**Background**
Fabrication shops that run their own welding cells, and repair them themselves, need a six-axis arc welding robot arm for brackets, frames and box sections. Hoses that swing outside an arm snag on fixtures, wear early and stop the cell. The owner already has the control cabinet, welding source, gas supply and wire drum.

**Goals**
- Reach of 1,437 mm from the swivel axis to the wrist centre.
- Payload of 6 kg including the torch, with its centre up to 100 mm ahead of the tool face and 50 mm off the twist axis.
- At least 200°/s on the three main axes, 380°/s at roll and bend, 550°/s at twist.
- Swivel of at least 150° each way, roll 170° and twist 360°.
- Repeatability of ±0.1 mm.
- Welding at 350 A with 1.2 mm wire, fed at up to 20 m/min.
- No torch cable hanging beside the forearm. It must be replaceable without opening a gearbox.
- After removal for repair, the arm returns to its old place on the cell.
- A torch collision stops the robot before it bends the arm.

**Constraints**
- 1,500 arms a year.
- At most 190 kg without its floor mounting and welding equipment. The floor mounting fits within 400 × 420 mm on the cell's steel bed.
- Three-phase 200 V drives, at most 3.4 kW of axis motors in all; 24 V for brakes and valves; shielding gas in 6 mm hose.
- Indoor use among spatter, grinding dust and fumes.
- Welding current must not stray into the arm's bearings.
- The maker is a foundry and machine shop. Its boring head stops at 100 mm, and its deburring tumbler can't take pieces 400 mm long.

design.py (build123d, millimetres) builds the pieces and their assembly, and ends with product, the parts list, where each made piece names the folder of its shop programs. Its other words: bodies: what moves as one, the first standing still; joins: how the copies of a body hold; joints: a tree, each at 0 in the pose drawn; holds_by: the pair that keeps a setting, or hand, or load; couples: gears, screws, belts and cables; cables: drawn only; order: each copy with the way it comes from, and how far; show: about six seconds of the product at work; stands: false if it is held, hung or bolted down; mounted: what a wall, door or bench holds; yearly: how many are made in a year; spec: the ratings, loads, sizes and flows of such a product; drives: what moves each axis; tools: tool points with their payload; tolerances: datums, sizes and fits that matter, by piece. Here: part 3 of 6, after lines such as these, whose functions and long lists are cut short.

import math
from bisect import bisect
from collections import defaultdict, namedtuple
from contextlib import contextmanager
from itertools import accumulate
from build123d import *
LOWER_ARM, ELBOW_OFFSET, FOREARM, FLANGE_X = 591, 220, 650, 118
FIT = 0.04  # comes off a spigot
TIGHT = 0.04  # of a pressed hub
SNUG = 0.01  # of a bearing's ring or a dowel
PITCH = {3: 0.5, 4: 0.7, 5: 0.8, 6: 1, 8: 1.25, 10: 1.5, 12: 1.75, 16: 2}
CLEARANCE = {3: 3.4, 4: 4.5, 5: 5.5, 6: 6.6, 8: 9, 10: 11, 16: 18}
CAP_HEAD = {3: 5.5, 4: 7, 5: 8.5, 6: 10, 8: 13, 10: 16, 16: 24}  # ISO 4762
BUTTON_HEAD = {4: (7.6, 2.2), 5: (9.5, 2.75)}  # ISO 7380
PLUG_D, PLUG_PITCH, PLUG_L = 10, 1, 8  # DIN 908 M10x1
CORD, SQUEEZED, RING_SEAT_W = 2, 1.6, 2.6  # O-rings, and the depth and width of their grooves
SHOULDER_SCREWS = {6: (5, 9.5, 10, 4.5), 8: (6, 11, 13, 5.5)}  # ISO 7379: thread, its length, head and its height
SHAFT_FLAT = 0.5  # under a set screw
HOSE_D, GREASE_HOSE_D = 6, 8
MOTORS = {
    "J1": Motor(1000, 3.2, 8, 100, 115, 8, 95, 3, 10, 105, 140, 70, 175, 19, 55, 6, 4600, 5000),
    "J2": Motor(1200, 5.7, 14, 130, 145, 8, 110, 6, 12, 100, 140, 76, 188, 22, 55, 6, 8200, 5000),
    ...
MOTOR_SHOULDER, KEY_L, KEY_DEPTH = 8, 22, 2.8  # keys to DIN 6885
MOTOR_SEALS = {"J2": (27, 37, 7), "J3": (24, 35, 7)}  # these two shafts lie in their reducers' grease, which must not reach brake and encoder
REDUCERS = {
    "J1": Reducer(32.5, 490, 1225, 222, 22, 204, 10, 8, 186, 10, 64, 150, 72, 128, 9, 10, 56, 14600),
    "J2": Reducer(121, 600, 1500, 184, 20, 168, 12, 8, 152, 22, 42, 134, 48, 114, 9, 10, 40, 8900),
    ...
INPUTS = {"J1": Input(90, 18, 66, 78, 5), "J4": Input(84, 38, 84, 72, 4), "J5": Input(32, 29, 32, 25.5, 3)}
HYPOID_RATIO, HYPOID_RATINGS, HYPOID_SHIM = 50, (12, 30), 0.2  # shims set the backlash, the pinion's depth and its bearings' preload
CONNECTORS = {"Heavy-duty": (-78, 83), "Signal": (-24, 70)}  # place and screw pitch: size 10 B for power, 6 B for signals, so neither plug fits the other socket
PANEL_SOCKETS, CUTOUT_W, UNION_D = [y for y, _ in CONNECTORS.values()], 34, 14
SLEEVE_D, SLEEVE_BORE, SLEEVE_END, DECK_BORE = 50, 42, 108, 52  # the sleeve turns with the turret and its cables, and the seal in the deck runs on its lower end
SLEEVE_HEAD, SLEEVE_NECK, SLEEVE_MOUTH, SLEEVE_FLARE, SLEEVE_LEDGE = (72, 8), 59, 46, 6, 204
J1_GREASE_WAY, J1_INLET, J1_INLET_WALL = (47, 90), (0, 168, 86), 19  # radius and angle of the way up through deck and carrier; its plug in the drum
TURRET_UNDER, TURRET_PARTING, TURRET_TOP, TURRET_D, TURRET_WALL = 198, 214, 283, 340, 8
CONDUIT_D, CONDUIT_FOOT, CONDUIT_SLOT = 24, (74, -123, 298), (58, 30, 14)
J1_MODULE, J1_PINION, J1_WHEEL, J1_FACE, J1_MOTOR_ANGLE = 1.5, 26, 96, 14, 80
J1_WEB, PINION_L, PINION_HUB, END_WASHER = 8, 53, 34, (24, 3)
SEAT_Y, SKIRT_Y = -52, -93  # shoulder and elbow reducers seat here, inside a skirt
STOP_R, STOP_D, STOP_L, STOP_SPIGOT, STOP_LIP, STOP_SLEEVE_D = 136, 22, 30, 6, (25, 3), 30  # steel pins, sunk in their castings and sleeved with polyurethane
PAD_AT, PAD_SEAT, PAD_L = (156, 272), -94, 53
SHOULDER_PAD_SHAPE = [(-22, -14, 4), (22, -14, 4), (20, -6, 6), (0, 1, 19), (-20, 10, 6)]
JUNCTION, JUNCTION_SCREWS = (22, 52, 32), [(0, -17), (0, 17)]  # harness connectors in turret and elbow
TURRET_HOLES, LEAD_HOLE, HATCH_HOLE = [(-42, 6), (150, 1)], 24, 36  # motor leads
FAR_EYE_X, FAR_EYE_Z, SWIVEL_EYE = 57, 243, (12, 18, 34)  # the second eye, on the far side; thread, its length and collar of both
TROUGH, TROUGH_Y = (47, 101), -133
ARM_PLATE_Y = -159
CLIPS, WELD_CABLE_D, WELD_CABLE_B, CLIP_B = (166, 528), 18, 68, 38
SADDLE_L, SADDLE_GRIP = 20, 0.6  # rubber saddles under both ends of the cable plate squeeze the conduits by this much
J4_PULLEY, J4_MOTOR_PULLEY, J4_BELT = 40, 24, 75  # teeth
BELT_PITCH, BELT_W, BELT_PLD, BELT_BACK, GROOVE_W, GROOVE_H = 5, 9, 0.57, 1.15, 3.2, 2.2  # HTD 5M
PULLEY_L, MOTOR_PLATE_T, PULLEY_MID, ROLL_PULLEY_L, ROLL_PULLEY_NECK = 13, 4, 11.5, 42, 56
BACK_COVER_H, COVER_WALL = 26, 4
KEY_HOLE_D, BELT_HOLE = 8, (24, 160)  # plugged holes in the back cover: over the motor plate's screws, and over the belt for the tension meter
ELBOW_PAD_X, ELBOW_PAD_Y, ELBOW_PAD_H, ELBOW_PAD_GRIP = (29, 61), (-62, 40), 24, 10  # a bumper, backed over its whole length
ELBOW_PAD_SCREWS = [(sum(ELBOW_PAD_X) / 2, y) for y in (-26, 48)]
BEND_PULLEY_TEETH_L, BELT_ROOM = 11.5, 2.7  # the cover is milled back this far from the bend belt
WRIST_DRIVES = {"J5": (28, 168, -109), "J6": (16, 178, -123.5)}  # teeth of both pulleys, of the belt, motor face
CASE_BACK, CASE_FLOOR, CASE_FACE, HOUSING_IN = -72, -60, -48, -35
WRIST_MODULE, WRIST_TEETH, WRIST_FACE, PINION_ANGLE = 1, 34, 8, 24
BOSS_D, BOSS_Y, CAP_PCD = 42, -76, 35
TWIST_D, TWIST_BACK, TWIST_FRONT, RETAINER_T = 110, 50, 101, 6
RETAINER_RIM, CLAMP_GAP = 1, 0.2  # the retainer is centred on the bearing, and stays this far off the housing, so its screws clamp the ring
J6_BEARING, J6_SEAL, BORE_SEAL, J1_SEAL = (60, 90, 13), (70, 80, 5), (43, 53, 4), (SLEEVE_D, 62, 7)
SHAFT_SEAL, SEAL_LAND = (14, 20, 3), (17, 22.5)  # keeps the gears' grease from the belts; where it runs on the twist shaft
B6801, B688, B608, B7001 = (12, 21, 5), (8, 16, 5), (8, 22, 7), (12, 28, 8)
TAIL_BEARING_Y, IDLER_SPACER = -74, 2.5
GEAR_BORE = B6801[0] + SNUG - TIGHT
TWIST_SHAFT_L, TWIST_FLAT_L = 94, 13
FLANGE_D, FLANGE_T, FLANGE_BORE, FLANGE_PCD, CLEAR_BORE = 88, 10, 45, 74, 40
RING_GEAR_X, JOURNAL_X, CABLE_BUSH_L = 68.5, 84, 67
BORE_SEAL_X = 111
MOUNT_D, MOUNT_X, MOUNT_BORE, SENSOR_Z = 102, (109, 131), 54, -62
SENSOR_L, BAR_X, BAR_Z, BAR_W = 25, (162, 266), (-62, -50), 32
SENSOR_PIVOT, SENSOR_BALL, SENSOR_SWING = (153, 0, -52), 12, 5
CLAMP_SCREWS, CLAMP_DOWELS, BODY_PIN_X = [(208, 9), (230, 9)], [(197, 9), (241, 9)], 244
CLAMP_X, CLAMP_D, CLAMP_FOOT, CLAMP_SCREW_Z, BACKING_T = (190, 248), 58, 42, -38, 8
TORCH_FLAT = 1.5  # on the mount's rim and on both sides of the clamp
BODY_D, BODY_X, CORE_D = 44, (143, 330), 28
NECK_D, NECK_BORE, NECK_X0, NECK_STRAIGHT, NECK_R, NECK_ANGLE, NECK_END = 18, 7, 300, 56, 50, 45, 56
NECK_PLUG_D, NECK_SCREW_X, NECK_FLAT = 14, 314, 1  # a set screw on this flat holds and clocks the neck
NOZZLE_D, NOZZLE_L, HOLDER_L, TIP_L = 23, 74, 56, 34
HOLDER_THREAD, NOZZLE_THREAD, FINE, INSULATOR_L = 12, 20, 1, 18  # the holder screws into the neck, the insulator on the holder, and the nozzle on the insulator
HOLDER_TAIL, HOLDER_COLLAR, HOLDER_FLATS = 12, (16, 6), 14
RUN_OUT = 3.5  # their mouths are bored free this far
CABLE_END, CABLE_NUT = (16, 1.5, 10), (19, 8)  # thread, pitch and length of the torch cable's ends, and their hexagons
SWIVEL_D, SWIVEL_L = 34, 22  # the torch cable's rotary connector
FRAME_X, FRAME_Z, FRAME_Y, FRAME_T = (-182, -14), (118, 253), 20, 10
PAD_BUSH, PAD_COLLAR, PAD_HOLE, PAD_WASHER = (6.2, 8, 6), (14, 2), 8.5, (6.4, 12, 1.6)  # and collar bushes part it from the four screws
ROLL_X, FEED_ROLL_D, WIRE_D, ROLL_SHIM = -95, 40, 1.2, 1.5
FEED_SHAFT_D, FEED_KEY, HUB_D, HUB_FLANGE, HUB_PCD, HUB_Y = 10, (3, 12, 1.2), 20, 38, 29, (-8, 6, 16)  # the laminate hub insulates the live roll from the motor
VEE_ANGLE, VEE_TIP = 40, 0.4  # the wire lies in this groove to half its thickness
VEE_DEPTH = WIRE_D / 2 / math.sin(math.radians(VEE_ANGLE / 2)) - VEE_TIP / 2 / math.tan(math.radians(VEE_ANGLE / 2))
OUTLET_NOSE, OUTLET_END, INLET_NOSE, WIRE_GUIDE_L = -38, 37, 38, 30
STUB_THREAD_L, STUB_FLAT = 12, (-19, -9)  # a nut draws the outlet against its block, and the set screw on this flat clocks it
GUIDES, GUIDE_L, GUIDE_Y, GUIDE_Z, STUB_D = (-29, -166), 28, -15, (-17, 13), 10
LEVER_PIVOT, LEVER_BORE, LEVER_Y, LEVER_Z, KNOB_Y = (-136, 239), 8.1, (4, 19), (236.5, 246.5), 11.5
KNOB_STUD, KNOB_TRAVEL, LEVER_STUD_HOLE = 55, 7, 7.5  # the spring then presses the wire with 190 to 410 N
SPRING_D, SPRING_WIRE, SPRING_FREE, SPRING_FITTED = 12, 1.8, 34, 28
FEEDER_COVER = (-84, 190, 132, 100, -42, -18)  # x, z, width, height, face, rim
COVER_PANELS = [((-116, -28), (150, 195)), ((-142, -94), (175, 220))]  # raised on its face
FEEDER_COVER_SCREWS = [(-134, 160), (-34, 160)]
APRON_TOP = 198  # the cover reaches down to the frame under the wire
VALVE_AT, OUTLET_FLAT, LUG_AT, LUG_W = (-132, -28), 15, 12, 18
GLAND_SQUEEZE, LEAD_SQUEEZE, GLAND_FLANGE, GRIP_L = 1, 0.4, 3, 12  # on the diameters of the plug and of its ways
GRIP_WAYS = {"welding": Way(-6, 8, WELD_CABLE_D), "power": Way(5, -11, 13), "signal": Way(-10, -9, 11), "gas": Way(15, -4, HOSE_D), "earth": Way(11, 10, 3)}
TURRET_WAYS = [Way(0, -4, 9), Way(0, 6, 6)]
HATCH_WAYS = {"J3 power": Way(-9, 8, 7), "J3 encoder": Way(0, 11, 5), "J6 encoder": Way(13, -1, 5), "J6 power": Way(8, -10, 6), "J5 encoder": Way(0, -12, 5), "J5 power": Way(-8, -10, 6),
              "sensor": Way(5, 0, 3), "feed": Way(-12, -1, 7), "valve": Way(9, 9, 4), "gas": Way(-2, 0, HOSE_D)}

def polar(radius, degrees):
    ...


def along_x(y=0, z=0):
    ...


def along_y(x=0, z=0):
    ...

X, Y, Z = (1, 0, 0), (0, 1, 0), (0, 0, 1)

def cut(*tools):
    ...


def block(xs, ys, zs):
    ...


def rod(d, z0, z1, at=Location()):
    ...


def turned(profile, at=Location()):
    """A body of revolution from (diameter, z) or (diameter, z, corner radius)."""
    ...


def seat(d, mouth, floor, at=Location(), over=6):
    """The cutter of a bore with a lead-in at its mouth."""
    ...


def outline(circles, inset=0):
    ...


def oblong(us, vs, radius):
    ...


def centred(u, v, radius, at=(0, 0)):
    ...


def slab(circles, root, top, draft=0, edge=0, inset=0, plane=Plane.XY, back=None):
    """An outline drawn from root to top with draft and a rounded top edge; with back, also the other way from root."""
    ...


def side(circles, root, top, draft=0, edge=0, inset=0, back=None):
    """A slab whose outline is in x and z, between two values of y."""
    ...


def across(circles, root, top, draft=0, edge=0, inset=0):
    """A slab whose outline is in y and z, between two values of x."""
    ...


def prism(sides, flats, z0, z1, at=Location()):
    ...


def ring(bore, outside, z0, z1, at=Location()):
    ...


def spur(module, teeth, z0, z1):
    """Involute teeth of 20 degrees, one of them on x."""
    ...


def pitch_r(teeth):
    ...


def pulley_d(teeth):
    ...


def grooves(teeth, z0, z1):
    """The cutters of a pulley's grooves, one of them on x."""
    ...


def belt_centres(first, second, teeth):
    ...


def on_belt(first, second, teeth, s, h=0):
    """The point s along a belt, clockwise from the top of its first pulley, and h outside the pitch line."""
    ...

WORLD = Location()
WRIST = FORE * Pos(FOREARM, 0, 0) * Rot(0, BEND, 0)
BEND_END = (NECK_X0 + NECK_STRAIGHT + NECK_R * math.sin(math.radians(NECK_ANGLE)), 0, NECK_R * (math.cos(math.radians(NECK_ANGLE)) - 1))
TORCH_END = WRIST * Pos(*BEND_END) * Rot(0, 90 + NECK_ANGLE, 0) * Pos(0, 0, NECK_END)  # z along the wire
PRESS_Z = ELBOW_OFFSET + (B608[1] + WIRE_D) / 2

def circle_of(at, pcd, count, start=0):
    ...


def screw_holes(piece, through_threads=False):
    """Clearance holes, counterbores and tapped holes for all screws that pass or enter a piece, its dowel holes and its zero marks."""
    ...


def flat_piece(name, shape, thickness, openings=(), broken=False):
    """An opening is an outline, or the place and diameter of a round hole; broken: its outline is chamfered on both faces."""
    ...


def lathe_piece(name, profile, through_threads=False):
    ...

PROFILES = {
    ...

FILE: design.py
    "Centre gear": [(INPUTS["J1"].pilot + 1, 0), (J1_MODULE * (J1_WHEEL + 2), 0), (J1_MODULE * (J1_WHEEL + 2), J1_FACE), (122, J1_FACE), (120, J1_WEB), (INPUTS["J1"].pilot, J1_WEB), (INPUTS["J1"].pilot, 0.5)],
    "Swivel pinion": [(MOTORS["J1"].shaft + 1, 0), (PINION_HUB - 1, 0), (PINION_HUB, 0.5), (PINION_HUB, PINION_L - J1_FACE - 3), (J1_MODULE * (J1_PINION + 2), PINION_L - J1_FACE - 3),
                      (J1_MODULE * (J1_PINION + 2), PINION_L), (END_WASHER[0] + 1, PINION_L), (END_WASHER[0] + 1, PINION_L - 5.5), (MOTORS["J1"].shaft, PINION_L - 5.5), (MOTORS["J1"].shaft, 0.5)],
    "Roll pulley": [(INPUTS["J4"].pilot + 1, -2), (INPUTS["J4"].pilot + 7, -2), (INPUTS["J4"].pilot + 7, 6), (ROLL_PULLEY_NECK, 6), (ROLL_PULLEY_NECK, ROLL_PULLEY_L - PULLEY_L),
                    (pulley_d(J4_PULLEY), ROLL_PULLEY_L - PULLEY_L), (pulley_d(J4_PULLEY), ROLL_PULLEY_L), (REDUCERS["J4"].bore, ROLL_PULLEY_L), (REDUCERS["J4"].bore, 0), (INPUTS["J4"].pilot, 0), (INPUTS["J4"].pilot, -1.5)],
    "Bend pulley": [(INPUTS["J5"].pilot + 1, -2), (pulley_d(WRIST_DRIVES["J5"][0]), -2), (pulley_d(WRIST_DRIVES["J5"][0]), 12), (B688[1] + 1, 12), (B688[1] - SNUG, 11.5), (B688[1] - SNUG, 12 - B688[2]), (13.5, 12 - B688[2]),
                    (13.5, 0), (INPUTS["J5"].pilot, 0), (INPUTS["J5"].pilot, -1.5)],
    "Twist shaft": [(0, 0), (11, 0), (B6801[0] + SNUG, 0.5), (B6801[0] + SNUG, SEAL_LAND[0]), (SHAFT_SEAL[0], SEAL_LAND[0]), (SHAFT_SEAL[0], SEAL_LAND[1]), (11, SEAL_LAND[1] + 4), (11, 74),
                    (B688[0] + SNUG / 2, 74), (B688[0] + SNUG / 2, TWIST_SHAFT_L - 0.5), (7, TWIST_SHAFT_L), (0, TWIST_SHAFT_L)],
    "Wrist gear": [(B6801[0] + 1, 0), (14.5, 0), (14.5, 1), (WRIST_MODULE * (WRIST_TEETH + 2), 1), (WRIST_MODULE * (WRIST_TEETH + 2), 1 + WRIST_FACE), (14.5, 1 + WRIST_FACE), (14.5, 12), (GEAR_BORE, 12), (GEAR_BORE, 0.5)],
    "Idler gear": [(13.5, 0), (WRIST_MODULE * (WRIST_TEETH + 2), 0), (WRIST_MODULE * (WRIST_TEETH + 2), WRIST_FACE), (B688[1] + 1, WRIST_FACE), (B688[1] - SNUG, WRIST_FACE - 0.5), (B688[1] - SNUG, 1.5), (13.5, 1.5)],
    "Pinion cap": [(0, -5), (20, -5), (22, -3), (BOSS_D - 3, -3), (BOSS_D - 1, -2), (BOSS_D - 1, 0), (B7001[1] - FIT, 0), (B7001[1] - FIT, 1.3), (B7001[1] - 1, TAIL_BEARING_Y - BOSS_Y - HYPOID_SHIM),
                   (23, TAIL_BEARING_Y - BOSS_Y - HYPOID_SHIM), (23, 0.3), (0, 0.3)],
    "Bearing retainer": [(78, 0), (J6_BEARING[1] + FIT, 0), (J6_BEARING[1] + FIT, 0.3 - RETAINER_RIM), (J6_BEARING[1] + 0.6, -RETAINER_RIM), (TWIST_D - 1, -RETAINER_RIM), (TWIST_D, 0.5 - RETAINER_RIM),
                         (TWIST_D, RETAINER_T - 0.5), (TWIST_D - 1, RETAINER_T), (J6_SEAL[1] + 1, RETAINER_T), (J6_SEAL[1], RETAINER_T - 0.5),
                         (J6_SEAL[1], RETAINER_T - J6_SEAL[2]), (78, RETAINER_T - J6_SEAL[2])],
    "Tool flange": [(FLANGE_BORE + 1, JOURNAL_X + 0.5), (J6_BEARING[0] - 1, JOURNAL_X + 0.5), (J6_BEARING[0] - 0.01, JOURNAL_X + 1), (J6_BEARING[0] - 0.01, TWIST_FRONT), (J6_SEAL[0] - 1, TWIST_FRONT), (J6_SEAL[0], TWIST_FRONT + 1),
                    (J6_SEAL[0], FLANGE_X - FLANGE_T), (FLANGE_D - FIT, FLANGE_X - FLANGE_T), (FLANGE_D - FIT, FLANGE_X - 0.5), (FLANGE_D - 1, FLANGE_X), (BORE_SEAL[1] + 1, FLANGE_X),
                    (BORE_SEAL[1], FLANGE_X - 1), (BORE_SEAL[1], BORE_SEAL_X), (FLANGE_BORE, BORE_SEAL_X), (FLANGE_BORE, JOURNAL_X + 1)],
    "Torch body": [(CORE_D + 1, BODY_X[0]), (BODY_D - 4, BODY_X[0]), (BODY_D - FIT, BODY_X[0] + 2), (BODY_D - FIT, CLAMP_X[1] + 1), (54, CLAMP_X[1] + 1), (54, 260), (50, 264), (43, BODY_X[1] - 3), (39, BODY_X[1]),
                   (CORE_D, BODY_X[1]), (CORE_D, BODY_X[0] + 0.5)],
    "Torch core": [(10, BODY_X[0]), (CORE_D - 1, BODY_X[0]), (CORE_D + 0.1, BODY_X[0] + 1), (CORE_D + 0.1, BODY_X[1] - 3), (CORE_D - 1, BODY_X[1] - 2), (NECK_PLUG_D + 1, BODY_X[1] - 2), (NECK_PLUG_D, BODY_X[1] - 2.5),
                   (NECK_PLUG_D, NECK_X0 - 0.5), (10, NECK_X0 - 0.5)],
    "Tip holder": [(5, -HOLDER_TAIL), (HOLDER_THREAD - 1.4, -HOLDER_TAIL), (HOLDER_THREAD, 0.7 - HOLDER_TAIL), (HOLDER_THREAD, 0), (HOLDER_COLLAR[0], 0), HOLDER_COLLAR, (HOLDER_THREAD, HOLDER_COLLAR[1]),
                   (HOLDER_THREAD, HOLDER_COLLAR[1] + INSULATOR_L), (10.5, HOLDER_COLLAR[1] + INSULATOR_L + 1), (10.5, HOLDER_L - 10.5), (9.5, HOLDER_L - 10), (5, HOLDER_L - 10)],
    "Gas nozzle": [(NOZZLE_THREAD - FINE, RUN_OUT), (NOZZLE_THREAD + 0.2, RUN_OUT), (NOZZLE_THREAD + 0.2, 0), (NOZZLE_D, 0), (NOZZLE_D, NOZZLE_L - 14), (18.5, NOZZLE_L),
                   (15.5, NOZZLE_L), (15.5, NOZZLE_L - 6), (NOZZLE_THREAD - FINE, NOZZLE_L - 20)],
    "Feed roll": [(HUB_D + 1, -6), (FEED_ROLL_D - 1, -6), (FEED_ROLL_D, -5.5), (FEED_ROLL_D, 5.5), (FEED_ROLL_D - 1, 6), (HUB_D + 1, 6), (HUB_D, 5.5), (HUB_D, -5.5)],
    "Roll hub": [(FEED_SHAFT_D, HUB_Y[0]), (HUB_D - 1, HUB_Y[0]), (HUB_D - FIT, HUB_Y[0] + 0.5), (HUB_D - FIT, HUB_Y[1]), (HUB_FLANGE, HUB_Y[1]), (HUB_FLANGE, HUB_Y[2]), (FEED_SHAFT_D + 1, HUB_Y[2]), (FEED_SHAFT_D, HUB_Y[2] - 0.5)],
    "Wire outlet": [(5, OUTLET_NOSE), (STUB_D - 1.2, OUTLET_NOSE), (STUB_D - FIT, OUTLET_NOSE + 0.6), (STUB_D - FIT, 0), (33, 0), (34, 0.5), (34, 24), (26, 28), (26, OUTLET_END - 1), (25, OUTLET_END), (5, OUTLET_END)],
    "Wire inlet": [(5, -28), (17, -28), (18, -27.5), (18, 0), (STUB_D - FIT, 0), (STUB_D - FIT, INLET_NOSE - 0.5), (STUB_D - 1, INLET_NOSE), (5, INLET_NOSE)],
}


def make_swivel_sleeve():
    return lathe_piece("Swivel sleeve", PROFILES["Swivel sleeve"])


def make_cable_guard():
    return lathe_piece("Cable guard", PROFILES["Cable guard"])


def make_roll_liner():
    return lathe_piece("Roll liner", PROFILES["Roll liner"])


def make_cable_bush():
    return lathe_piece("Cable bush", PROFILES["Cable bush"])


def make_stop_bush():
    return lathe_piece("Stop bush", PROFILES["Stop bush"])


def make_stop_post():
    return lathe_piece("Stop post", PROFILES["Stop post"])


def set_screw_flat(shaft, z0, z1):
    return block((shaft / 2 - SHAFT_FLAT, shaft), (-shaft, shaft), (z0, z1))


def make_twist_shaft():
    with BuildPart() as shaft:
        add(turned(PROFILES["Twist shaft"]))
        cut(set_screw_flat(B688[0], TWIST_SHAFT_L - TWIST_FLAT_L, TWIST_SHAFT_L + 1))
    return shaft.part


def make_pinion_cap():
    return lathe_piece("Pinion cap", PROFILES["Pinion cap"])


def make_bearing_retainer():
    return lathe_piece("Bearing retainer", PROFILES["Bearing retainer"])


FLANGE_DOWEL = polar(FLANGE_PCD / 2, 90)


def make_tool_flange():
    with BuildPart() as flange:
        add(turned(PROFILES["Tool flange"]))
        cut(seat(4 - 2 * SNUG, FLANGE_X, FLANGE_X - 7, Pos(*FLANGE_DOWEL)))
        screw_holes("Tool flange")
    return flange.part


def gear(name, module, teeth, z0, z1):
    with BuildPart() as wheel:
        add(turned(PROFILES[name]))
        cut(rod(module * (teeth + 4), z0, z1) - spur(module, teeth, z0, z1))
        screw_holes(name)
    return wheel.part


def keyway(shaft, key, z0, z1):
    return block((0, shaft / 2 + KEY_DEPTH), (-key / 2, key / 2), (z0, z1))


def make_centre_gear():
    return gear("Centre gear", J1_MODULE, J1_WHEEL, 0, J1_FACE)


def make_swivel_pinion():
    with BuildPart() as pinion:
        add(gear("Swivel pinion", J1_MODULE, J1_PINION, PINION_L - J1_FACE - 3, PINION_L))
        cut(keyway(MOTORS["J1"].shaft, MOTORS["J1"].key, -1, PINION_L))
    return pinion.part


def make_wrist_gear():
    return gear("Wrist gear", WRIST_MODULE, WRIST_TEETH, 1, 1 + WRIST_FACE)


def make_idler_gear():
    return gear("Idler gear", WRIST_MODULE, WRIST_TEETH, 0, WRIST_FACE)


def hollow_pulley(name, teeth, z0, z1):
    with BuildPart() as pulley:
        add(turned(PROFILES[name]))
        cut(*grooves(teeth, z0, z1))
        screw_holes(name)
    return pulley.part


def make_roll_pulley():
    return hollow_pulley("Roll pulley", J4_PULLEY, ROLL_PULLEY_L - PULLEY_L, ROLL_PULLEY_L)


def make_bend_pulley():
    return hollow_pulley("Bend pulley", WRIST_DRIVES["J5"][0], 12 - BEND_PULLEY_TEETH_L, 12)


# ================================================================ rubber stops and glands
def pad_holes(spots, d, grip):
    return [rod(d + 0.2, 0, grip, Pos(*at)) + rod(SHOULDER_SCREWS[d][2] + 1, grip, grip + 20, Pos(*at)) for at in spots]


def make_shoulder_pad():
    with BuildPart() as pad:
        add(slab(SHOULDER_PAD_SHAPE, 0, PAD_L, 0.6, 2))
        cut(rod(STOP_D - 0.4, 0, PAD_L), rod(STOP_LIP[0] + 0.4, PAD_L - STOP_LIP[1] + 0.3, PAD_L))
    return pad.part


def make_elbow_pad():
    with BuildPart() as pad:
        add(slab(oblong(ELBOW_PAD_X, [-y for y in ELBOW_PAD_Y], 5), 0, ELBOW_PAD_H, 2, 3))
        cut(rod(44, 0, 100, along_x(12, ELBOW_PAD_H + 12)))
        cut(*pad_holes(ELBOW_PAD_SCREWS, 6, ELBOW_PAD_GRIP))
    return pad.part


def make_conduit_saddle():
    """Its back lies on y = 0, against the cable plate."""
    depth = TROUGH_Y - ARM_PLATE_Y - CONDUIT_D / 2
    with BuildPart() as saddle:
        add(side(centred(2 * CONDUIT_D + 3, SADDLE_L, 2, (0, SADDLE_L / 2)), 0, depth - 4, 2))
        cut(*[rod(CONDUIT_D, -1, SADDLE_L + 1, Pos(way * (CONDUIT_D / 2 + 0.1), depth + SADDLE_GRIP)) for way in (-1, 1)])
    return saddle.part


def gland(hole, wall, ways, flange, bead=True, hollow=0):
    """Squeezed into a wall that lies below z = 0, and round each lead; the leads are drawn through before their ends are made up."""
    shank = hole + GLAND_SQUEEZE
    foot = [(0, -wall - 3), (hole - 1, -wall - 3), (hole + 3, -wall - 1), (hole + 3, -wall), (shank, -wall)] if bead else [(0, -wall), (hole - 1, -wall), (shank, 1.5 - wall)]
    with BuildPart() as plug:
        add(turned([*foot, (shank, 0), (flange, 0), (flange, GLAND_FLANGE, 1), (0, GLAND_FLANGE)]))
        if hollow:
            cut(turned([(0, -wall - 3), (hollow, -wall - 3), (hollow, -2, 0.5), (0, -2)]))
        cut(*[rod(way.d - LEAD_SQUEEZE, -wall - 3, GLAND_FLANGE, Pos(way.u, way.v)) for way in ways])
    return plug.part


def make_harness_grip():
    """One turns with the sleeve and one stands in the connector box, so the harness twists between them only. The smallest way is for the base's earth wire."""
    return gland(SLEEVE_BORE, GRIP_L, GRIP_WAYS.values(), SLEEVE_MOUTH + 2 * TIGHT, bead=False)


def make_turret_grommet():
    """Hollow from below, so that the leads can begin their bend."""
    return gland(LEAD_HOLE, TURRET_WALL, TURRET_WAYS, LEAD_HOLE + 4, hollow=LEAD_HOLE - 4)

def make_hatch_grommet():
    return gland(HATCH_HOLE, COVER_WALL, HATCH_WAYS.values(), HATCH_HOLE + 4)


# ================================================================ torch
BODY_PIN_FLOOR = CLAMP_D / 2 - 12


def make_torch_mount():
    lug = [(-9, SENSOR_Z - 5, 9), (9, SENSOR_Z - 5, 9), (9, -35, 9), (-9, -35, 9)]
    with BuildPart() as mount:
        add(rod(MOUNT_D, *MOUNT_X))
        add(slab(lug, FLANGE_X, MOUNT_X[1]))
        fillet([e for e in mount.edges().filter_by(Axis.Z) if abs(math.hypot(e.center().X, e.center().Y) - MOUNT_D / 2) < 0.01 and e.center().Y < -40], 6)
        cut(seat(FLANGE_D, MOUNT_X[0], FLANGE_X), rod(MOUNT_BORE, *MOUNT_X))
        cut(block((-30, 30), (MOUNT_D / 2 - TORCH_FLAT, MOUNT_D), MOUNT_X))  # carries the zero mark
        cut(rod(4.1, *MOUNT_X, Pos(*FLANGE_DOWEL)))
        screw_holes("Torch mount")
    return mount.part


def make_torch_bar():
    return flat_piece("Torch bar", oblong(BAR_X, (-BAR_W / 2, BAR_W / 2), 5), BAR_Z[1] - BAR_Z[0])


def make_backing_plate():
    return flat_piece("Backing plate", oblong((CLAMP_X[0] + 2, CLAMP_X[1] - 2), (-BAR_W / 2, BAR_W / 2), 5), BACKING_T)


def torch_clamp_blank():
    with BuildPart() as clamp:
        add(slab([(-CLAMP_FOOT / 2 + 3, BAR_Z[1] + 3, 3), (CLAMP_FOOT / 2 - 3, BAR_Z[1] + 3, 3), (CLAMP_FOOT / 2 + 8, -29, -8), (0, 0, CLAMP_D / 2), (-CLAMP_FOOT / 2 - 8, -29, -8)], *CLAMP_X))
        cut(rod(BODY_D, *CLAMP_X))
        cut(*[block((way * (CLAMP_D / 2 - TORCH_FLAT), way * CLAMP_D), (-16, 16), CLAMP_X) for way in (-1, 1)])
        cut(block((-2 - SNUG, 2 + SNUG), (0, CLAMP_D), (BODY_PIN_X - 3, CLAMP_X[1])))  # takes the pin that clocks the torch
    return clamp.part


def make_torch_clamp():
    """A slit collar of laminate, which also insulates the torch."""
    with BuildPart() as clamp:
        add(torch_clamp_blank())
        cut(block((-1, 1), (BAR_Z[1] - 1, 0), CLAMP_X))
        screw_holes("Torch clamp")
    return clamp.part


def make_torch_body():
    with BuildPart() as body:
        add(turned(PROFILES["Torch body"]))
        cut(rod(CLEARANCE[6], CORE_D / 2 - 1, BODY_D, along_y(0, NECK_SCREW_X)))
        cut(turned([(0, BODY_PIN_FLOOR - 1.2), (4 - 2 * SNUG, BODY_PIN_FLOOR), (4 - 2 * SNUG, BODY_D), (0, BODY_D)], along_y(0, BODY_PIN_X)))
    return body.part


def make_torch_core():
    return lathe_piece("Torch core", PROFILES["Torch core"])


def make_torch_neck():
    """A spare as torch makers sell it: conductor, insulating sleeve and dead outer tube, bent as one and drawn as one"""
    start, shoulder, end = (NECK_X0 + NECK_STRAIGHT, 0, 0), BODY_X[1] - 2, WRIST.inverse() * TORCH_END
    with BuildPart() as neck:
        with BuildLine() as path:
            Line((shoulder, 0, 0), start)
            bend = TangentArc(start, BEND_END, tangent=X)
            Line(BEND_END, bend @ 1 + bend % 1 * NECK_END)
        with BuildSketch(Plane.YZ.offset(shoulder)):
            Circle(NECK_D / 2)
            Circle(NECK_BORE / 2, mode=Mode.SUBTRACT)
        sweep(path=path.line)
        add(turned([(NECK_BORE, NECK_X0), (NECK_PLUG_D - 1, NECK_X0), (NECK_PLUG_D - 0.02, NECK_X0 + 0.5), (NECK_PLUG_D - 0.02, shoulder), (NECK_BORE, shoulder)], along_x()))
        cut(block((NECK_SCREW_X - 4, NECK_SCREW_X + 4), (-8, 8), (NECK_PLUG_D / 2 - NECK_FLAT, NECK_PLUG_D)))
        cut(rod(HOLDER_THREAD, -HOLDER_TAIL - 2, 1, end), rod(HOLDER_THREAD + 0.2, -RUN_OUT, 1, end))
    return neck.part


GAS_HOLES = (31, 3)  # place along the tip holder and size
GAS_WAY_D, GAS_WAY_END = NECK_BORE, 35  # round the liner


def holder_flats():
    return [block((way * HOLDER_FLATS / 2, way * HOLDER_FLATS), (-9, 9), (-1, HOLDER_COLLAR[1] + 1)) for way in (-1, 1)]


def make_tip_holder():
    with BuildPart() as holder:
        add(turned(PROFILES["Tip holder"]))
        cut(turned([(0, -HOLDER_TAIL), (GAS_WAY_D, -HOLDER_TAIL), (GAS_WAY_D, GAS_WAY_END - 0.18 * GAS_WAY_D), (0, GAS_WAY_END)]))
        cut(rod(GAS_HOLES[1], -8, 8, along_x(0, GAS_HOLES[0])), rod(GAS_HOLES[1], -8, 8, along_y(0, GAS_HOLES[0])))
        cut(*holder_flats())
        screw_holes("Tip holder")
    return holder.part


def make_nozzle_insulator():
    """Shell and both threads are brass, with the insulation moulded between them; it lines the skirt, which covers the live collar of the tip holder."""
    skirt = HOLDER_COLLAR[1] + 10
    return bought(None, turned([(NECK_D + 0.4, -skirt), (NOZZLE_D, -skirt), (NOZZLE_D, 0), (NOZZLE_THREAD, 0), (NOZZLE_THREAD, INSULATOR_L - 0.6), (NOZZLE_THREAD - 1.2, INSULATOR_L), (HOLDER_THREAD, INSULATOR_L),
                                (HOLDER_THREAD, RUN_OUT), (HOLDER_THREAD + 0.2, RUN_OUT), (HOLDER_THREAD + 0.2, 0), (NECK_D + 0.4, 0)]))


def make_gas_nozzle():
    with BuildPart() as nozzle:
        add(turned(PROFILES["Gas nozzle"]))
        cut(rod(NOZZLE_THREAD, 0, INSULATOR_L + FINE))
    return nozzle.part


# ================================================================ wire feeder
def make_feed_roll():
    with BuildPart() as roll:
        add(turned(PROFILES["Feed roll"]))
        floor, mouth = FEED_ROLL_D - 2 * VEE_DEPTH, VEE_TIP / 2 + (VEE_DEPTH + 1) * math.tan(math.radians(VEE_ANGLE / 2))
        cut(turned([(floor, -VEE_TIP / 2), (FEED_ROLL_D + 2, -mouth), (FEED_ROLL_D + 2, mouth), (floor, VEE_TIP / 2)]))
        screw_holes("Feed roll")
    return roll.part


FEED_KEYWAY = (FEED_SHAFT_D / 2 + FEED_KEY[2], FEED_KEY[1] + 2)  # how far its end mill goes out, and how deep


def make_roll_hub():
    with BuildPart() as hub:
        add(turned(PROFILES["Roll hub"]))
        cut(slab([(0, 0, FEED_KEY[0] / 2), (FEED_KEYWAY[0], 0, FEED_KEY[0] / 2)], HUB_Y[2] - FEED_KEYWAY[1], HUB_Y[2]))
        screw_holes("Roll hub", through_threads=True)
    return hub.part


def make_guide_block():
    """Holds the inlet or the outlet, and insulates it from the frame."""
    with BuildPart() as guide:
        add(block((-GUIDE_L / 2, GUIDE_L / 2), (GUIDE_Y, FRAME_Y), GUIDE_Z))
        cut(rod(STUB_D, -GUIDE_L, GUIDE_L, along_x()))
        screw_holes("Guide block")
    return guide.part


def make_pressure_lever():
    with BuildPart() as lever:
        add(side([(*LEVER_PIVOT, 7.5), (ROLL_X, PRESS_Z, 9), (GUIDES[0] - 24, LEVER_Z[0] - 20, -20), (GUIDES[0] + 8, LEVER_Z[0] + 2, 2), (GUIDES[0] + 8, LEVER_Z[1] - 2, 2)], *LEVER_Y))
        cut(rod(LEVER_BORE, 0, 30, along_y(*LEVER_PIVOT)), rod(LEVER_STUD_HOLE, 220, 260, Pos(GUIDES[0], KNOB_Y)))
        screw_holes("Pressure lever", through_threads=True)
    return lever.part


def make_pressure_spring():
    with BuildPart() as spring:
        add(ring(SPRING_D - 2 * SPRING_WIRE, SPRING_D, 0, SPRING_FITTED))
    return spring.part


def make_wire_outlet():
    with BuildPart() as outlet:
        add(turned(PROFILES["Wire outlet"]))
        cut(block((-15, 15), (-OUTLET_FLAT, -20), (-1, 33)))  # flat for the gas fitting
        groove = (LUG_AT - LUG_W / 2 - 0.1, LUG_AT + LUG_W / 2 + 0.1)
        cut(block((OUTLET_FLAT, 20), (-15, 15), groove), block((-15, 15), (OUTLET_FLAT, 20), groove))  # the welding lug lies in these grooves and can't turn
        cut(block((-STUB_D, SHAFT_FLAT - STUB_D / 2), (-STUB_D, STUB_D), STUB_FLAT))
        screw_holes("Wire outlet")
        cut(rod(5 - PITCH[5], -OUTLET_FLAT, 0, along_y(0, 10)))  # gas way
    return outlet.part


def make_wire_inlet():
    return lathe_piece("Wire inlet", PROFILES["Wire inlet"])


COVER_T = 2.5
COVER_ROUND = COVER_T / 2  # inside corners of the moulding


def feeder_cover_outside():
    x, z, w, h, face, rim = FEEDER_COVER
    with BuildPart() as outside:
        add(side(centred(w, h, 6, (x, z)), rim, face + 2, 2, COVER_ROUND + COVER_T))
        add(Part() + [side(oblong(*panel, 6), face + 3, face, 10) for panel in COVER_PANELS])
        fillet(outside.edges(Select.NEW), COVER_ROUND)
    return outside.part


def feeder_cover_room():
    x, z, w, h, face, rim = FEEDER_COVER
    room = side(centred(w, h, 6, (x, z)), rim, face + 2 + COVER_T, 2, COVER_ROUND, COVER_T) + [side(oblong(*panel, 6), face + 3 + COVER_T, face + COVER_T, 45, COVER_ROUND, COVER_T - 3) for panel in COVER_PANELS]
    return room.cut(*feeder_cover_posts())


def feeder_cover_posts():
    """Each stands on a rounded root: the first behind the cover's face, the second behind a raised panel."""
    floors = FEEDER_COVER[4] + 2 + COVER_T, FEEDER_COVER[4] + COVER_T
    return [turned([(0, floor - 0.3), (19, floor - 0.3), (19, floor), (16, floor, COVER_ROUND), (13.9, FRAME_Y), (0, FRAME_Y)], along_y(*at)) for at, floor in zip(FEEDER_COVER_SCREWS, floors)]


def feeder_cover_wells():
    return [turned([(0, FEEDER_COVER[4] - 1), (11, FEEDER_COVER[4] - 1), (9, FRAME_Y - 3), (CLEARANCE[4], FRAME_Y - 3), (CLEARANCE[4], FRAME_Y), (0, FRAME_Y)], along_y(*at)) for at in FEEDER_COVER_SCREWS]


def feeder_cover_apron():
    x, z, w, h, _, rim = FEEDER_COVER
    plan = centred(w, h, 6, (x, z))
    wall = side(plan, rim, FRAME_Y - 1, 0.6) - side(plan, FRAME_Y - 1, rim, 0.6, 0, COVER_T - 0.4)
    return wall & side(oblong((x - w, x + w), (z - h, APRON_TOP), 5), rim, FRAME_Y, 2)


def make_feeder_cover():
    with BuildPart() as cover:
        add(feeder_cover_outside())
        cut(feeder_cover_room())
        add([*feeder_cover_posts(), feeder_cover_apron()])
        cut(*feeder_cover_wells())
    return cover.part


# ================================================================ bought units
def bought(name, *solids, less=()):
    with BuildPart() as unit:
        add(list(solids))
        if less:
            cut(*less)
        if name:
            screw_holes(name)
    return unit.part


def sockets(motor):
    """Where the power and the encoder lead plug in: (y, z, height from the axis, diameter), on the motor's +x side."""
    d = 0.22 * motor.square + 1
    if motor.square < 80:
        return [(way * d * 0.6, -(motor.brake + motor.length) / 2, motor.cap / 2 + 5, d) for way in (-1, 1)]
    return [(0, d - motor.stator, motor.square / 2 + 16, d), (0, -(motor.brake + motor.length) / 2, motor.cap / 2 + 16, d)]


def motor_body(motor, flats, z0, z1):
    """The large motors are square, with a flute down each corner for the screws; the small ones are eight-sided."""
    if motor.square < 100:
        return prism(8, flats, z0, z1)
    flute = 0.36 * motor.square + motor.square - flats
    return (prism(4, flats, z0, z1) & rod(motor.pcd + flats - motor.square, z0, z1)).cut(*[rod(flute, z0, z1, at) for at in circle_of(WORLD, motor.pcd + 6, 4, 45)])


def motor_parts(size):
    """Stator, rotor, brake and encoder. The flange seats on z = 0 and the shaft points up."""
    m, name = MOTORS[size], f"{size} motor stator"
    plugs = [rod(d, high - 18, high, along_x(y, z)) for y, z, high, d in sockets(m)]
    gap = 0.56 * m.square
    flange = prism(4, m.square, -m.flange, 0) & rod(m.pcd + CAP_HEAD[m.screw] + 4, -m.flange, 0)
    bands = [prism(4, m.square + 2, z - 1.5, z) - motor_body(m, m.square - 3, z - 1.5, z) for z in (-m.flange - 10, 12 - m.stator)]
    seal_seat = [rod(MOTOR_SEALS[size][1], m.pilot_h - MOTOR_SEALS[size][2], m.pilot_h)] if size in MOTOR_SEALS else []
    stator = bought(name, flange, rod(m.pilot - FIT, 0, m.pilot_h), motor_body(m, m.square - 1, -m.stator, -m.flange) - bands, *plugs[:m.square >= 80],
                    less=[rod(gap, 5 - m.stator, -m.flange - 3), rod(m.shaft + 5.6, -m.stator, m.pilot_h), *seal_seat])
    keyed = [across(centred(m.key, KEY_L, m.key / 2 - 0.01, (0, m.shaft_l - 3 - KEY_L / 2)), m.shaft / 2 - 3.5, m.shaft) if m.key else set_screw_flat(m.shaft, 5, m.shaft_l)]
    rotor = bought(f"{size} motor rotor", rod(m.shaft - 0.01, -m.brake - 6, m.shaft_l), rod(m.shaft + 5, -m.stator, MOTOR_SHOULDER if m.key else m.pilot_h), rod(gap - 1, 8 - m.stator, -m.flange - 6),
                   rod(0.7 * m.square, -m.stator - 8, -m.stator - 5), less=keyed)
    brake = bought(None, motor_body(m, m.square - 4, -m.brake, -m.stator), less=[rod(m.shaft + 0.6, -m.brake, 0), rod(m.shaft + 5.6, -m.stator - 5, 0), rod(0.7 * m.square + 1, -m.stator - 8.3, -m.stator - 4.7)])
    encoder = bought(None, turned([(0, -m.length), (m.cap - 3, -m.length, m.cap / 12), (m.cap, -m.brake), (0, -m.brake)]), *plugs[m.square >= 80:], less=[rod(m.shaft + 1, -m.brake - 7, 0)])
    return {"stator": stator, "rotor": rotor, "brake": brake, "encoder": encoder}


def spigot_ring(unit):
    return unit.body - 2 * SQUEEZED


def face_ring(unit):
    """It lies inside the screws, so their holes and the joint face stay dry."""
    return unit.out_pcd - unit.out_screw - 11


def race(d, z, play=0, half=2.5):
    return ring(d - 2, d + 3 + half + 2 * play, z - half - play, z + half + play)


def reducer_case(axis, inside, mouth):
    u = REDUCERS[axis]
    shell = turned([(mouth, -u.spigot), (u.body - 1, -u.spigot), (u.body - FIT, 0.5 - u.spigot), (u.body - FIT, 0), (u.od, 0), (u.od, u.flange), (u.body - 2, u.flange), (u.body - 2, u.top), (u.out_d + 1, u.top),
                    (u.out_d + 1, 2), (inside, 2), (inside, 3 - u.spigot), (mouth, 3 - u.spigot)])
    grooves = [ring(spigot_ring(u), u.body + 1, -6.4, -3.6)] * (axis in SEALED) + [race(u.out_d, u.top - 5, 0.05)] + [race(mouth - 2, 1.5 - u.spigot, 0.05, 0.6)] * (axis in INPUTS)
    return bought(f"{axis} reducer case", shell, less=grooves)


SEALED = ("J1", "J2", "J3")
INPUT_TIP = 20


def cycloidal_parts(axis):
    """Pin ring, carrier, the discs with their cranks and planet gears, and the input; teeth and pins aren't drawn."""
    u, hollow = REDUCERS[axis], axis in INPUTS
    sleeve = 70 if hollow else u.bore - 4
    low, z0, z1 = 4 - u.spigot, 8, 22
    orbit = (u.bore + u.out_d) / 4 if hollow else (INPUT_TIP + face_ring(u) - 4) / 4
    crank_r, planet, planets_z = (u.bore + u.out_d) / 4 if hollow else max(orbit, u.bore / 2 + 5), 2 * orbit - (sleeve if hollow else INPUT_TIP) - 1, (low, low + 7) if hollow else (u.out - 12, u.out - 4)
    cranks = [rod(8, min(planets_z[0], 0), max(planets_z[1], z1 + 4), at) for at in circle_of(WORLD, 2 * crank_r, 3, 20)]
    posts = circle_of(WORLD, (u.bore + u.out_d) / 2, 3, 80)
    post = 0.3 * (u.out_d - u.bore)
    planets = [rod(planet, *planets_z, at) for at in circle_of(WORLD, 2 * orbit, 3, 20)]
    discs = [ring(u.bore + 2, u.out_d - 2, z, z + 6, Pos(way * 0.8, 0)) for z, way in ((z0 + 0.5, 1), (z1 - 6.5, -1))]
    gearing = bought(None, *discs, *cranks, *planets, less=[rod(post + 3, z0, z1, at) for at in posts])
    room = rod(u.out_d + 2, low - 1, low + 8) if hollow else rod(2 * orbit + planet + 1, planets_z[0] - 1, u.out + 1)
    carrier = bought(f"{axis} reducer carrier", turned([(u.bore, low), (u.out_d - FIT, low), (u.out_d - FIT, u.out - 0.5), (u.out_d - 1, u.out), (u.bore, u.out)]), race(u.out_d, u.top - 5),
                     less=[room, *cranks, *[rod(6, z1, u.out, Pos(*polar(J1_GREASE_WAY[0], -J1_GREASE_WAY[1])))] * hollow, rod(u.out_d + 2, z0, z1).cut(*[rod(post, z0, z1, at) for at in posts]), ring(face_ring(u) - 0.7, face_ring(u) + 4.9, u.out - SQUEEZED, u.out + 1)])
    if hollow:
        end = INPUTS[axis]
        drive = bought("J1 reducer input", turned([(u.bore, -end.face - 6), (end.pilot - FIT, -end.face - 6), (end.pilot - FIT, -end.face), (end.d, -end.face), (end.d, 7 - end.face), (sleeve, 7 - end.face), (sleeve, low + 7), (u.bore, low + 7)]),
                       race(sleeve, 1.5 - u.spigot, half=0.6))
    else:
        m = MOTORS[axis]
        tip = SEAT_Y + m.shaft_l
        drive = bought(None, turned([(m.shaft + 1, SEAT_Y + MOTOR_SHOULDER + 1), (sleeve, SEAT_Y + MOTOR_SHOULDER + 1), (sleeve, tip + 6), (INPUT_TIP, tip + 10), (INPUT_TIP, u.out - 4), (11, u.out - 4), (11, tip + 18),
                                     (CLEARANCE[6], tip + 18), (CLEARANCE[6], tip), (m.shaft, tip), (m.shaft, SEAT_Y + MOTOR_SHOULDER + 1.5)]), less=[keyway(m.shaft, m.key, SEAT_Y, tip - 2)])
    return {"case": reducer_case(axis, u.out_d + 1, sleeve + 2), "carrier": carrier, "discs": gearing, "input": drive}


def strain_wave_parts(axis):
    """Housing, output with its flexspline and crossed roller bearing, and the hollow wave generator; teeth aren't drawn."""
    u, end = REDUCERS[axis], INPUTS[axis]
    tube, cup, low = u.bore + 5, u.out_d - 6, 4 - u.spigot
    output = bought(f"{axis} reducer output", turned([(tube + 1, 2.4), (cup - 2, 2.4), (cup - 2, low), (cup, low), (cup, 2.4), (u.out_d - FIT, 2.4), (u.out_d - FIT, u.out - 0.5), (u.out_d - 1, u.out), (tube + 1, u.out)]),
                    race(u.out_d, u.top - 5))
    drive = bought(f"{axis} reducer input", turned([(u.bore, -end.face), (end.d - FIT, -end.face), (end.d - FIT, -u.spigot - 0.5), (tube, -u.spigot - 0.5), (tube, low), (cup - 3, low), (cup - 3, low + 8), (tube, low + 8),
                                                    (tube, u.out - 1), (u.bore, u.out - 1)]), race(tube - 1, 1.5 - u.spigot, half=0.6))
    return {"case": reducer_case(axis, cup + 1, tube + 1), "output": output, "input": drive}


def make_hypoid_pinion():
    journal, collar = B7001[0] + SNUG, TAIL_BEARING_Y + B7001[2]
    return bought(None, turned([(0, TAIL_BEARING_Y), (journal, TAIL_BEARING_Y), (journal, collar), (15, collar), (15, CASE_FLOOR), (journal, CASE_FLOOR), (journal, CASE_FACE + B7001[2]),
                                (11.5, CASE_FACE + B7001[2] + 1), (11.5, -26), (9, -10), (0, -10)]))


def make_hypoid_ring_gear():
    back = TWIST_FRONT - J6_BEARING[2] - HYPOID_SHIM
    return bought("Hypoid ring gear", turned([(FLANGE_BORE, RING_GEAR_X), (78, RING_GEAR_X), (78, 79), (69, 80), (69, back), (J6_BEARING[0], back), (J6_BEARING[0], JOURNAL_X + 0.3), (FLANGE_BORE, JOURNAL_X + 0.3)]))


def bearing_rings(size, share=0.32):
    bore, outside, width = size
    split = bore + share * (outside - bore)
    return {"inner ring": bought(None, ring(bore, split, 0, width)), "outer ring": bought(None, ring(split + 0.4, outside, 0, width))}


def angular_rings(size):
    """The balls go with the inner ring; the outer ring's back, which takes their thrust, is at the top."""
    bore, outside, width = size
    race = [(outside - 5, 0), (outside - 5, width / 2), (outside - 9, width / 2 + 2), (outside - 9, width)]
    return {"inner ring": bought(None, turned([(bore, 0), *race, (bore, width)])), "outer ring": bought(None, turned([(outside, 0), *[(d + 0.1, z) for d, z in race], (outside, width)]))}


def lip_seal(size):
    """Its back lies on z = 0, and its lip faces up."""
    bore, outside, width = size
    wall = min(1.5, (outside - bore) / 6)
    return bought(None, turned([(bore, 0), (outside, 0), (outside, width), (outside - 2 * wall, width), (outside - 2 * wall, wall), (bore + 2 * wall, wall), (bore + 2 * wall, width - 1), (bore, width - 1)]))


def timing_belt(first, second, teeth):
    half = [(0.8, -BELT_PLD - 1.85), (1.45, -BELT_PLD)]
    inside = [(*on_belt(first, second, teeth, (k + 0.5) * BELT_PITCH + u, h), -BELT_W / 2) for k in range(teeth) for u, h in [(-u, h) for u, h in half[::-1]] + half]
    back = Pos(0, 0, -BELT_W / 2) * outline([(0, 0, pitch_r(first) + BELT_BACK), (belt_centres(first, second, teeth), 0, pitch_r(second) + BELT_BACK)])
    return bought(None, Solid.extrude(Face(back, [Wire.make_polygon(inside)]), (0, 0, BELT_W)))


def small_pulley(name, teeth, bore):
    d, half = pulley_d(teeth), PULLEY_L / 2
    wheel = rod(d, 1.2 - half, half - 1.2).cut(*grooves(teeth, -half, half))
    return bought(name, wheel, rod(d + 5, -half, 1.2 - half), rod(d + 5, half - 1.2, half), less=[rod(bore, -half, half), rod(4, 0, d, along_x())])


def fastener(name):
    kind, size = name.rsplit(" ", 1)
    d, length = map(int, size[1:].split("x"))
    if kind == "Set screw":
        return bought(None, turned([(0, 0), (d, 0), (d, 0.5 - length), (d - 1, -length), (0, -length)]), less=[prism(6, d / 2, -d / 2, 0)])
    across_head, high = BUTTON_HEAD[d] if kind == "Button screw" else (CAP_HEAD[d], d)
    head = [(across_head, 0.15 * high), (0.75 * across_head, 0.8 * high), (0.5 * across_head, high)] if kind == "Button screw" else [(across_head, 0.9 * high), (0.9 * across_head, high)]
    return bought(None, turned([(0, -length), (0.8 * d, -length), (d, 0.12 * d - length), (d, 0), (across_head, 0), *head, (0, high)]), less=[prism(6, (0.6 if kind == "Button screw" else 0.8) * d, 0.45 * high, high)])


def washer(bore, outside, thickness):
    return bought(None, ring(bore, outside, 0, thickness))


def make_outlet_nut():
    return bought(None, prism(6, 17, 0, 5), less=[rod(STUB_D, 0, 5)])


def parallel_key(width, length):
    return bought(None, across(centred(width, length, width / 2 - 0.01), 0, width))


def dowel_pin(d, length):
    return bought(None, rod(d, 0, length))


def diamond_pin(d, length, head):
    """Its head is ground to f7, and bears on two lands only, at +y and -y."""
    with BuildPart() as pin:
        with BuildSketch(Plane.XY.offset(length - head)):
            Polygon((0.35 * d, 0), (0, 0.7 * d), (-0.35 * d, 0), (0, -0.7 * d), align=None)
            Circle(d / 2 - SNUG, mode=Mode.INTERSECT)
        extrude(amount=head)
        add(rod(d, 0, length - head))
    return pin.part


def o_ring(bore):
    return bought(None, Solid.make_torus((bore + CORD) / 2, CORD / 2))


def make_screw_plug():
    return bought(None, rod(PLUG_D, -PLUG_L, 0), rod(14, 0, 3), less=[prism(6, 5, -2, 3)])


def make_eye_bolt():
    return bought(None, rod(10, -17, 0), turned([(0, 0), (25, 0), (25, 4), (16, 9), (0, 9)]), Pos(0, 0, 22) * Rot(90, 0, 0) * Solid.make_torus(17.5, 5) & block((-30, 30), (-30, 30), (1, 60)))


def make_swivel_eye():
    """The ring turns on its screw into the line of pull, so it bears its load in any direction; drawn as one"""
    d, length, collar = SWIVEL_EYE
    eye = Pos(0, 0, 27) * Rot(90, 0, 0) * Solid.make_torus(21, 5.5) & block((-30, 30), (-30, 30), (1, 60))
    return bought(None, rod(d, -length, 0), turned([(0, 0), (collar, 0), (collar, 5), (22, 13), (0, 13)]), eye, less=[prism(6, 8, 8, 14)])


def make_grease_nipple():
    """With its dust cap on."""
    return bought(None, rod(PLUG_D, -5.5, 0), prism(6, 11, 0, 3), turned([(0, 3), (10, 3), (10, 12, 3), (0, 12)]), less=[rod(2.5, -5.5, 3)])


def make_insulating_bush():
    (bore, d, length), (collar, t) = PAD_BUSH, PAD_COLLAR
    return bought(None, turned([(bore, -length), (d - 0.6, -length), (d, 0.3 - length), (d, 0), (collar, 0), (collar, t), (bore, t)]))


def heavy_socket(kind):
    pitch = CONNECTORS[kind][1]
    return bought(f"{kind} socket", slab(centred(pitch + 9, 43, 4), 0, 5), slab(centred(pitch - 11, 36, 5), 5, 21), slab(centred(pitch - 21, CUTOUT_W - 2, 3), -17, 0))


def heavy_plug(kind):
    return bought(None, slab(centred(CONNECTORS[kind][1] - 9, 43, 6), 21, 50, 3, 5), rod(26, -66, -24, along_x(0, 35)))


def make_welding_socket():
    return bought("Welding socket", slab([(-19, 0, 6), (0, 0, 15), (19, 0, 6), (0, 0, 15)], 0, 5), rod(22, -24, 30))


def push_in_fitting(d, length, hose):
    return bought(None, rod(d, -length, 0), prism(6, hose + 6, 0, 5), rod(hose + 5.5, 5, 17), less=[rod(d / 2, -length, 17), rod(hose, 5, 17)])


def make_gas_inlet():
    """A bulkhead union, with a socket for the hose at each end."""
    return bought(None, rod(UNION_D, -18, 0), prism(6, 17, 0, 5), rod(12, 5, 17), less=[rod(4.5, -18, 17), rod(HOSE_D, 3, 17), rod(HOSE_D, -18, -4)])


def make_grease_elbow():
    branch = along_x(0, 14)
    return bought(None, rod(PLUG_D, -6, 0), prism(6, 14, 0, 5), rod(13, 5, 21), rod(13.5, 0, 22, branch), less=[rod(6, -6, 17), rod(6, 0, 22, branch), rod(GREASE_HOSE_D, 9, 22, branch)])


def make_hole_plug():
    return bought(None, turned([(0, -COVER_WALL - 1), (KEY_HOLE_D - 1, -COVER_WALL - 1), (KEY_HOLE_D + 0.3, 0.5 - COVER_WALL), (KEY_HOLE_D + 0.3, 0), (10.5, 0), (10.5, 1.5, 0.8), (0, 1.5)]))


def make_harness_connector():
    return bought("Harness connector", slab(centred(*JUNCTION[:2], 3), -JUNCTION[2], 0))


def make_conduit_grommet():
    """Its lips lie in the conduits' corrugations."""
    holes = [rod(CONDUIT_D - 0.4, -10, 10, Pos(way * (CONDUIT_D / 2 + 0.1), 0)) for way in (-1, 1)]
    return bought(None, slab(centred(*CONDUIT_SLOT), -8, 0, inset=-0.2), slab(centred(*CONDUIT_SLOT), 0, 2, inset=-3), less=[*holes, block((-4, 4), (-4, 4), (-10, 10))])


def make_cable_clip():
    centre = along_y(CLIP_B - WELD_CABLE_B, WELD_CABLE_D / 2 + 1.5)
    return bought("Cable clip", rod(WELD_CABLE_D + 3, -6, 6, centre), block((CLIP_B - WELD_CABLE_B, 7), (-6, 6), (0, 1.5)), less=[rod(WELD_CABLE_D, -6, 6, centre)])


def make_shock_sensor():
    front = MOUNT_X[1] + SENSOR_L
    return bought("Shock sensor", across(centred(34, 36, 7, (0, SENSOR_Z + 4)), MOUNT_X[1], front), less=[Pos(*SENSOR_PIVOT) * Solid.make_sphere(SENSOR_BALL / 2)])


def make_shock_sensor_arm():
    """A spring in the case holds it on its seats; a knock tips it, which opens the switch."""
    front, sides = MOUNT_X[1] + SENSOR_L, (-BAR_W / 2, BAR_W / 2)
    return bought("Shock sensor arm", Pos(*SENSOR_PIVOT) * Solid.make_sphere(SENSOR_BALL / 2 - 0.05), rod(8, SENSOR_PIVOT[0], BAR_X[0] - 1, along_x(0, SENSOR_PIVOT[2])),
                  block((front + 2, BAR_X[0] - 0.5), sides, (BAR_Z[0] - 4, BAR_Z[1] + 14)), block((front + 2, CLAMP_X[0] - 2), sides, (BAR_Z[1], BAR_Z[1] + 14)))


def make_contact_tip():
    return bought(None, turned([(1.4, -8), (6, -8), (6, 0), (8, 0), (8, TIP_L - 10), (5, TIP_L), (1.4, TIP_L)]))


def make_feed_motor_case():
    return bought("Feed motor case", slab(centred(56, 56, 6), -34, 0), rod(24, 0, 4), rod(52, -104, -34), rod(44, -120, -104), less=[rod(10.6, -24, 4)])


FEED_KEY_AT = FRAME_Y + FRAME_T - HUB_Y[2] + 1.5 + FEED_KEY[1] / 2


def make_feed_motor_shaft():
    key, length, _ = FEED_KEY
    shoulder, end = FRAME_Y + FRAME_T - HUB_Y[2], FRAME_Y + FRAME_T - HUB_Y[0] - 0.5
    return bought("Feed motor shaft", rod(FEED_SHAFT_D - 0.01, -23, end), rod(13, 5, shoulder), less=[across(centred(key, length, key / 2 - 0.01, (0, FEED_KEY_AT)), FEED_SHAFT_D / 2 - 1.8, FEED_SHAFT_D)])


def make_knob():
    flutes = [rod(5, 6, 22, at) for at in circle_of(WORLD, 31, 10)]
    return bought(None, rod(6, -KNOB_STUD, 0), turned([(0, 0), (15, 0), (15, 6), (29, 7), (29, 22, 3), (0, 22)]), less=flutes)


def shouldered(d, grip):
    thread, length, head, high = SHOULDER_SCREWS[d]
    return bought(None, rod(thread, -grip - length, -grip), rod(d - 0.02, -grip, 0), rod(head, 0, high), less=[prism(6, d / 2, 2, high)])


def make_wire_guide():
    """Leads the wire close to the rolls; on the outlet its narrow bore also keeps the gas in."""
    return bought(None, turned([(3, -8), (6, -8), (6, 0), (8, 0), (8, WIRE_GUIDE_L - 12), (4.5, WIRE_GUIDE_L), (3, WIRE_GUIDE_L), (1.6, WIRE_GUIDE_L - 3), (1.6, -5)]))


def make_torch_cable_end():
    d, _, length = CABLE_END
    return bought(None, rod(d, -length, 0), prism(6, CABLE_NUT[0], 0, CABLE_NUT[1]), less=[rod(8, -length, CABLE_NUT[1])])


def make_torch_swivel():
    """Current, gas and wire pass its middle, and the shock sensor's two cores a slip ring round that; drawn as one"""
    d, _, length = CABLE_END
    body = turned([(0, 0), (SWIVEL_D, 0), (SWIVEL_D, SWIVEL_L - 6), (SWIVEL_D - 8, SWIVEL_L), (0, SWIVEL_L)])
    flats = [block((way * (SWIVEL_D / 2 - 2), way * SWIVEL_D), (-12, 12), (0, 4)) for way in (-1, 1)]
    return bought(None, rod(d, -length, 0), body, less=[rod(8, -length, SWIVEL_L), *flats])


def make_earth_terminal():
    return bought(None, slab([(0, 0, 4.5), (10, 0, 2)], 0, 1), rod(4, 9, 16, along_x(0, 2)), less=[rod(4.3, 0, 1)])
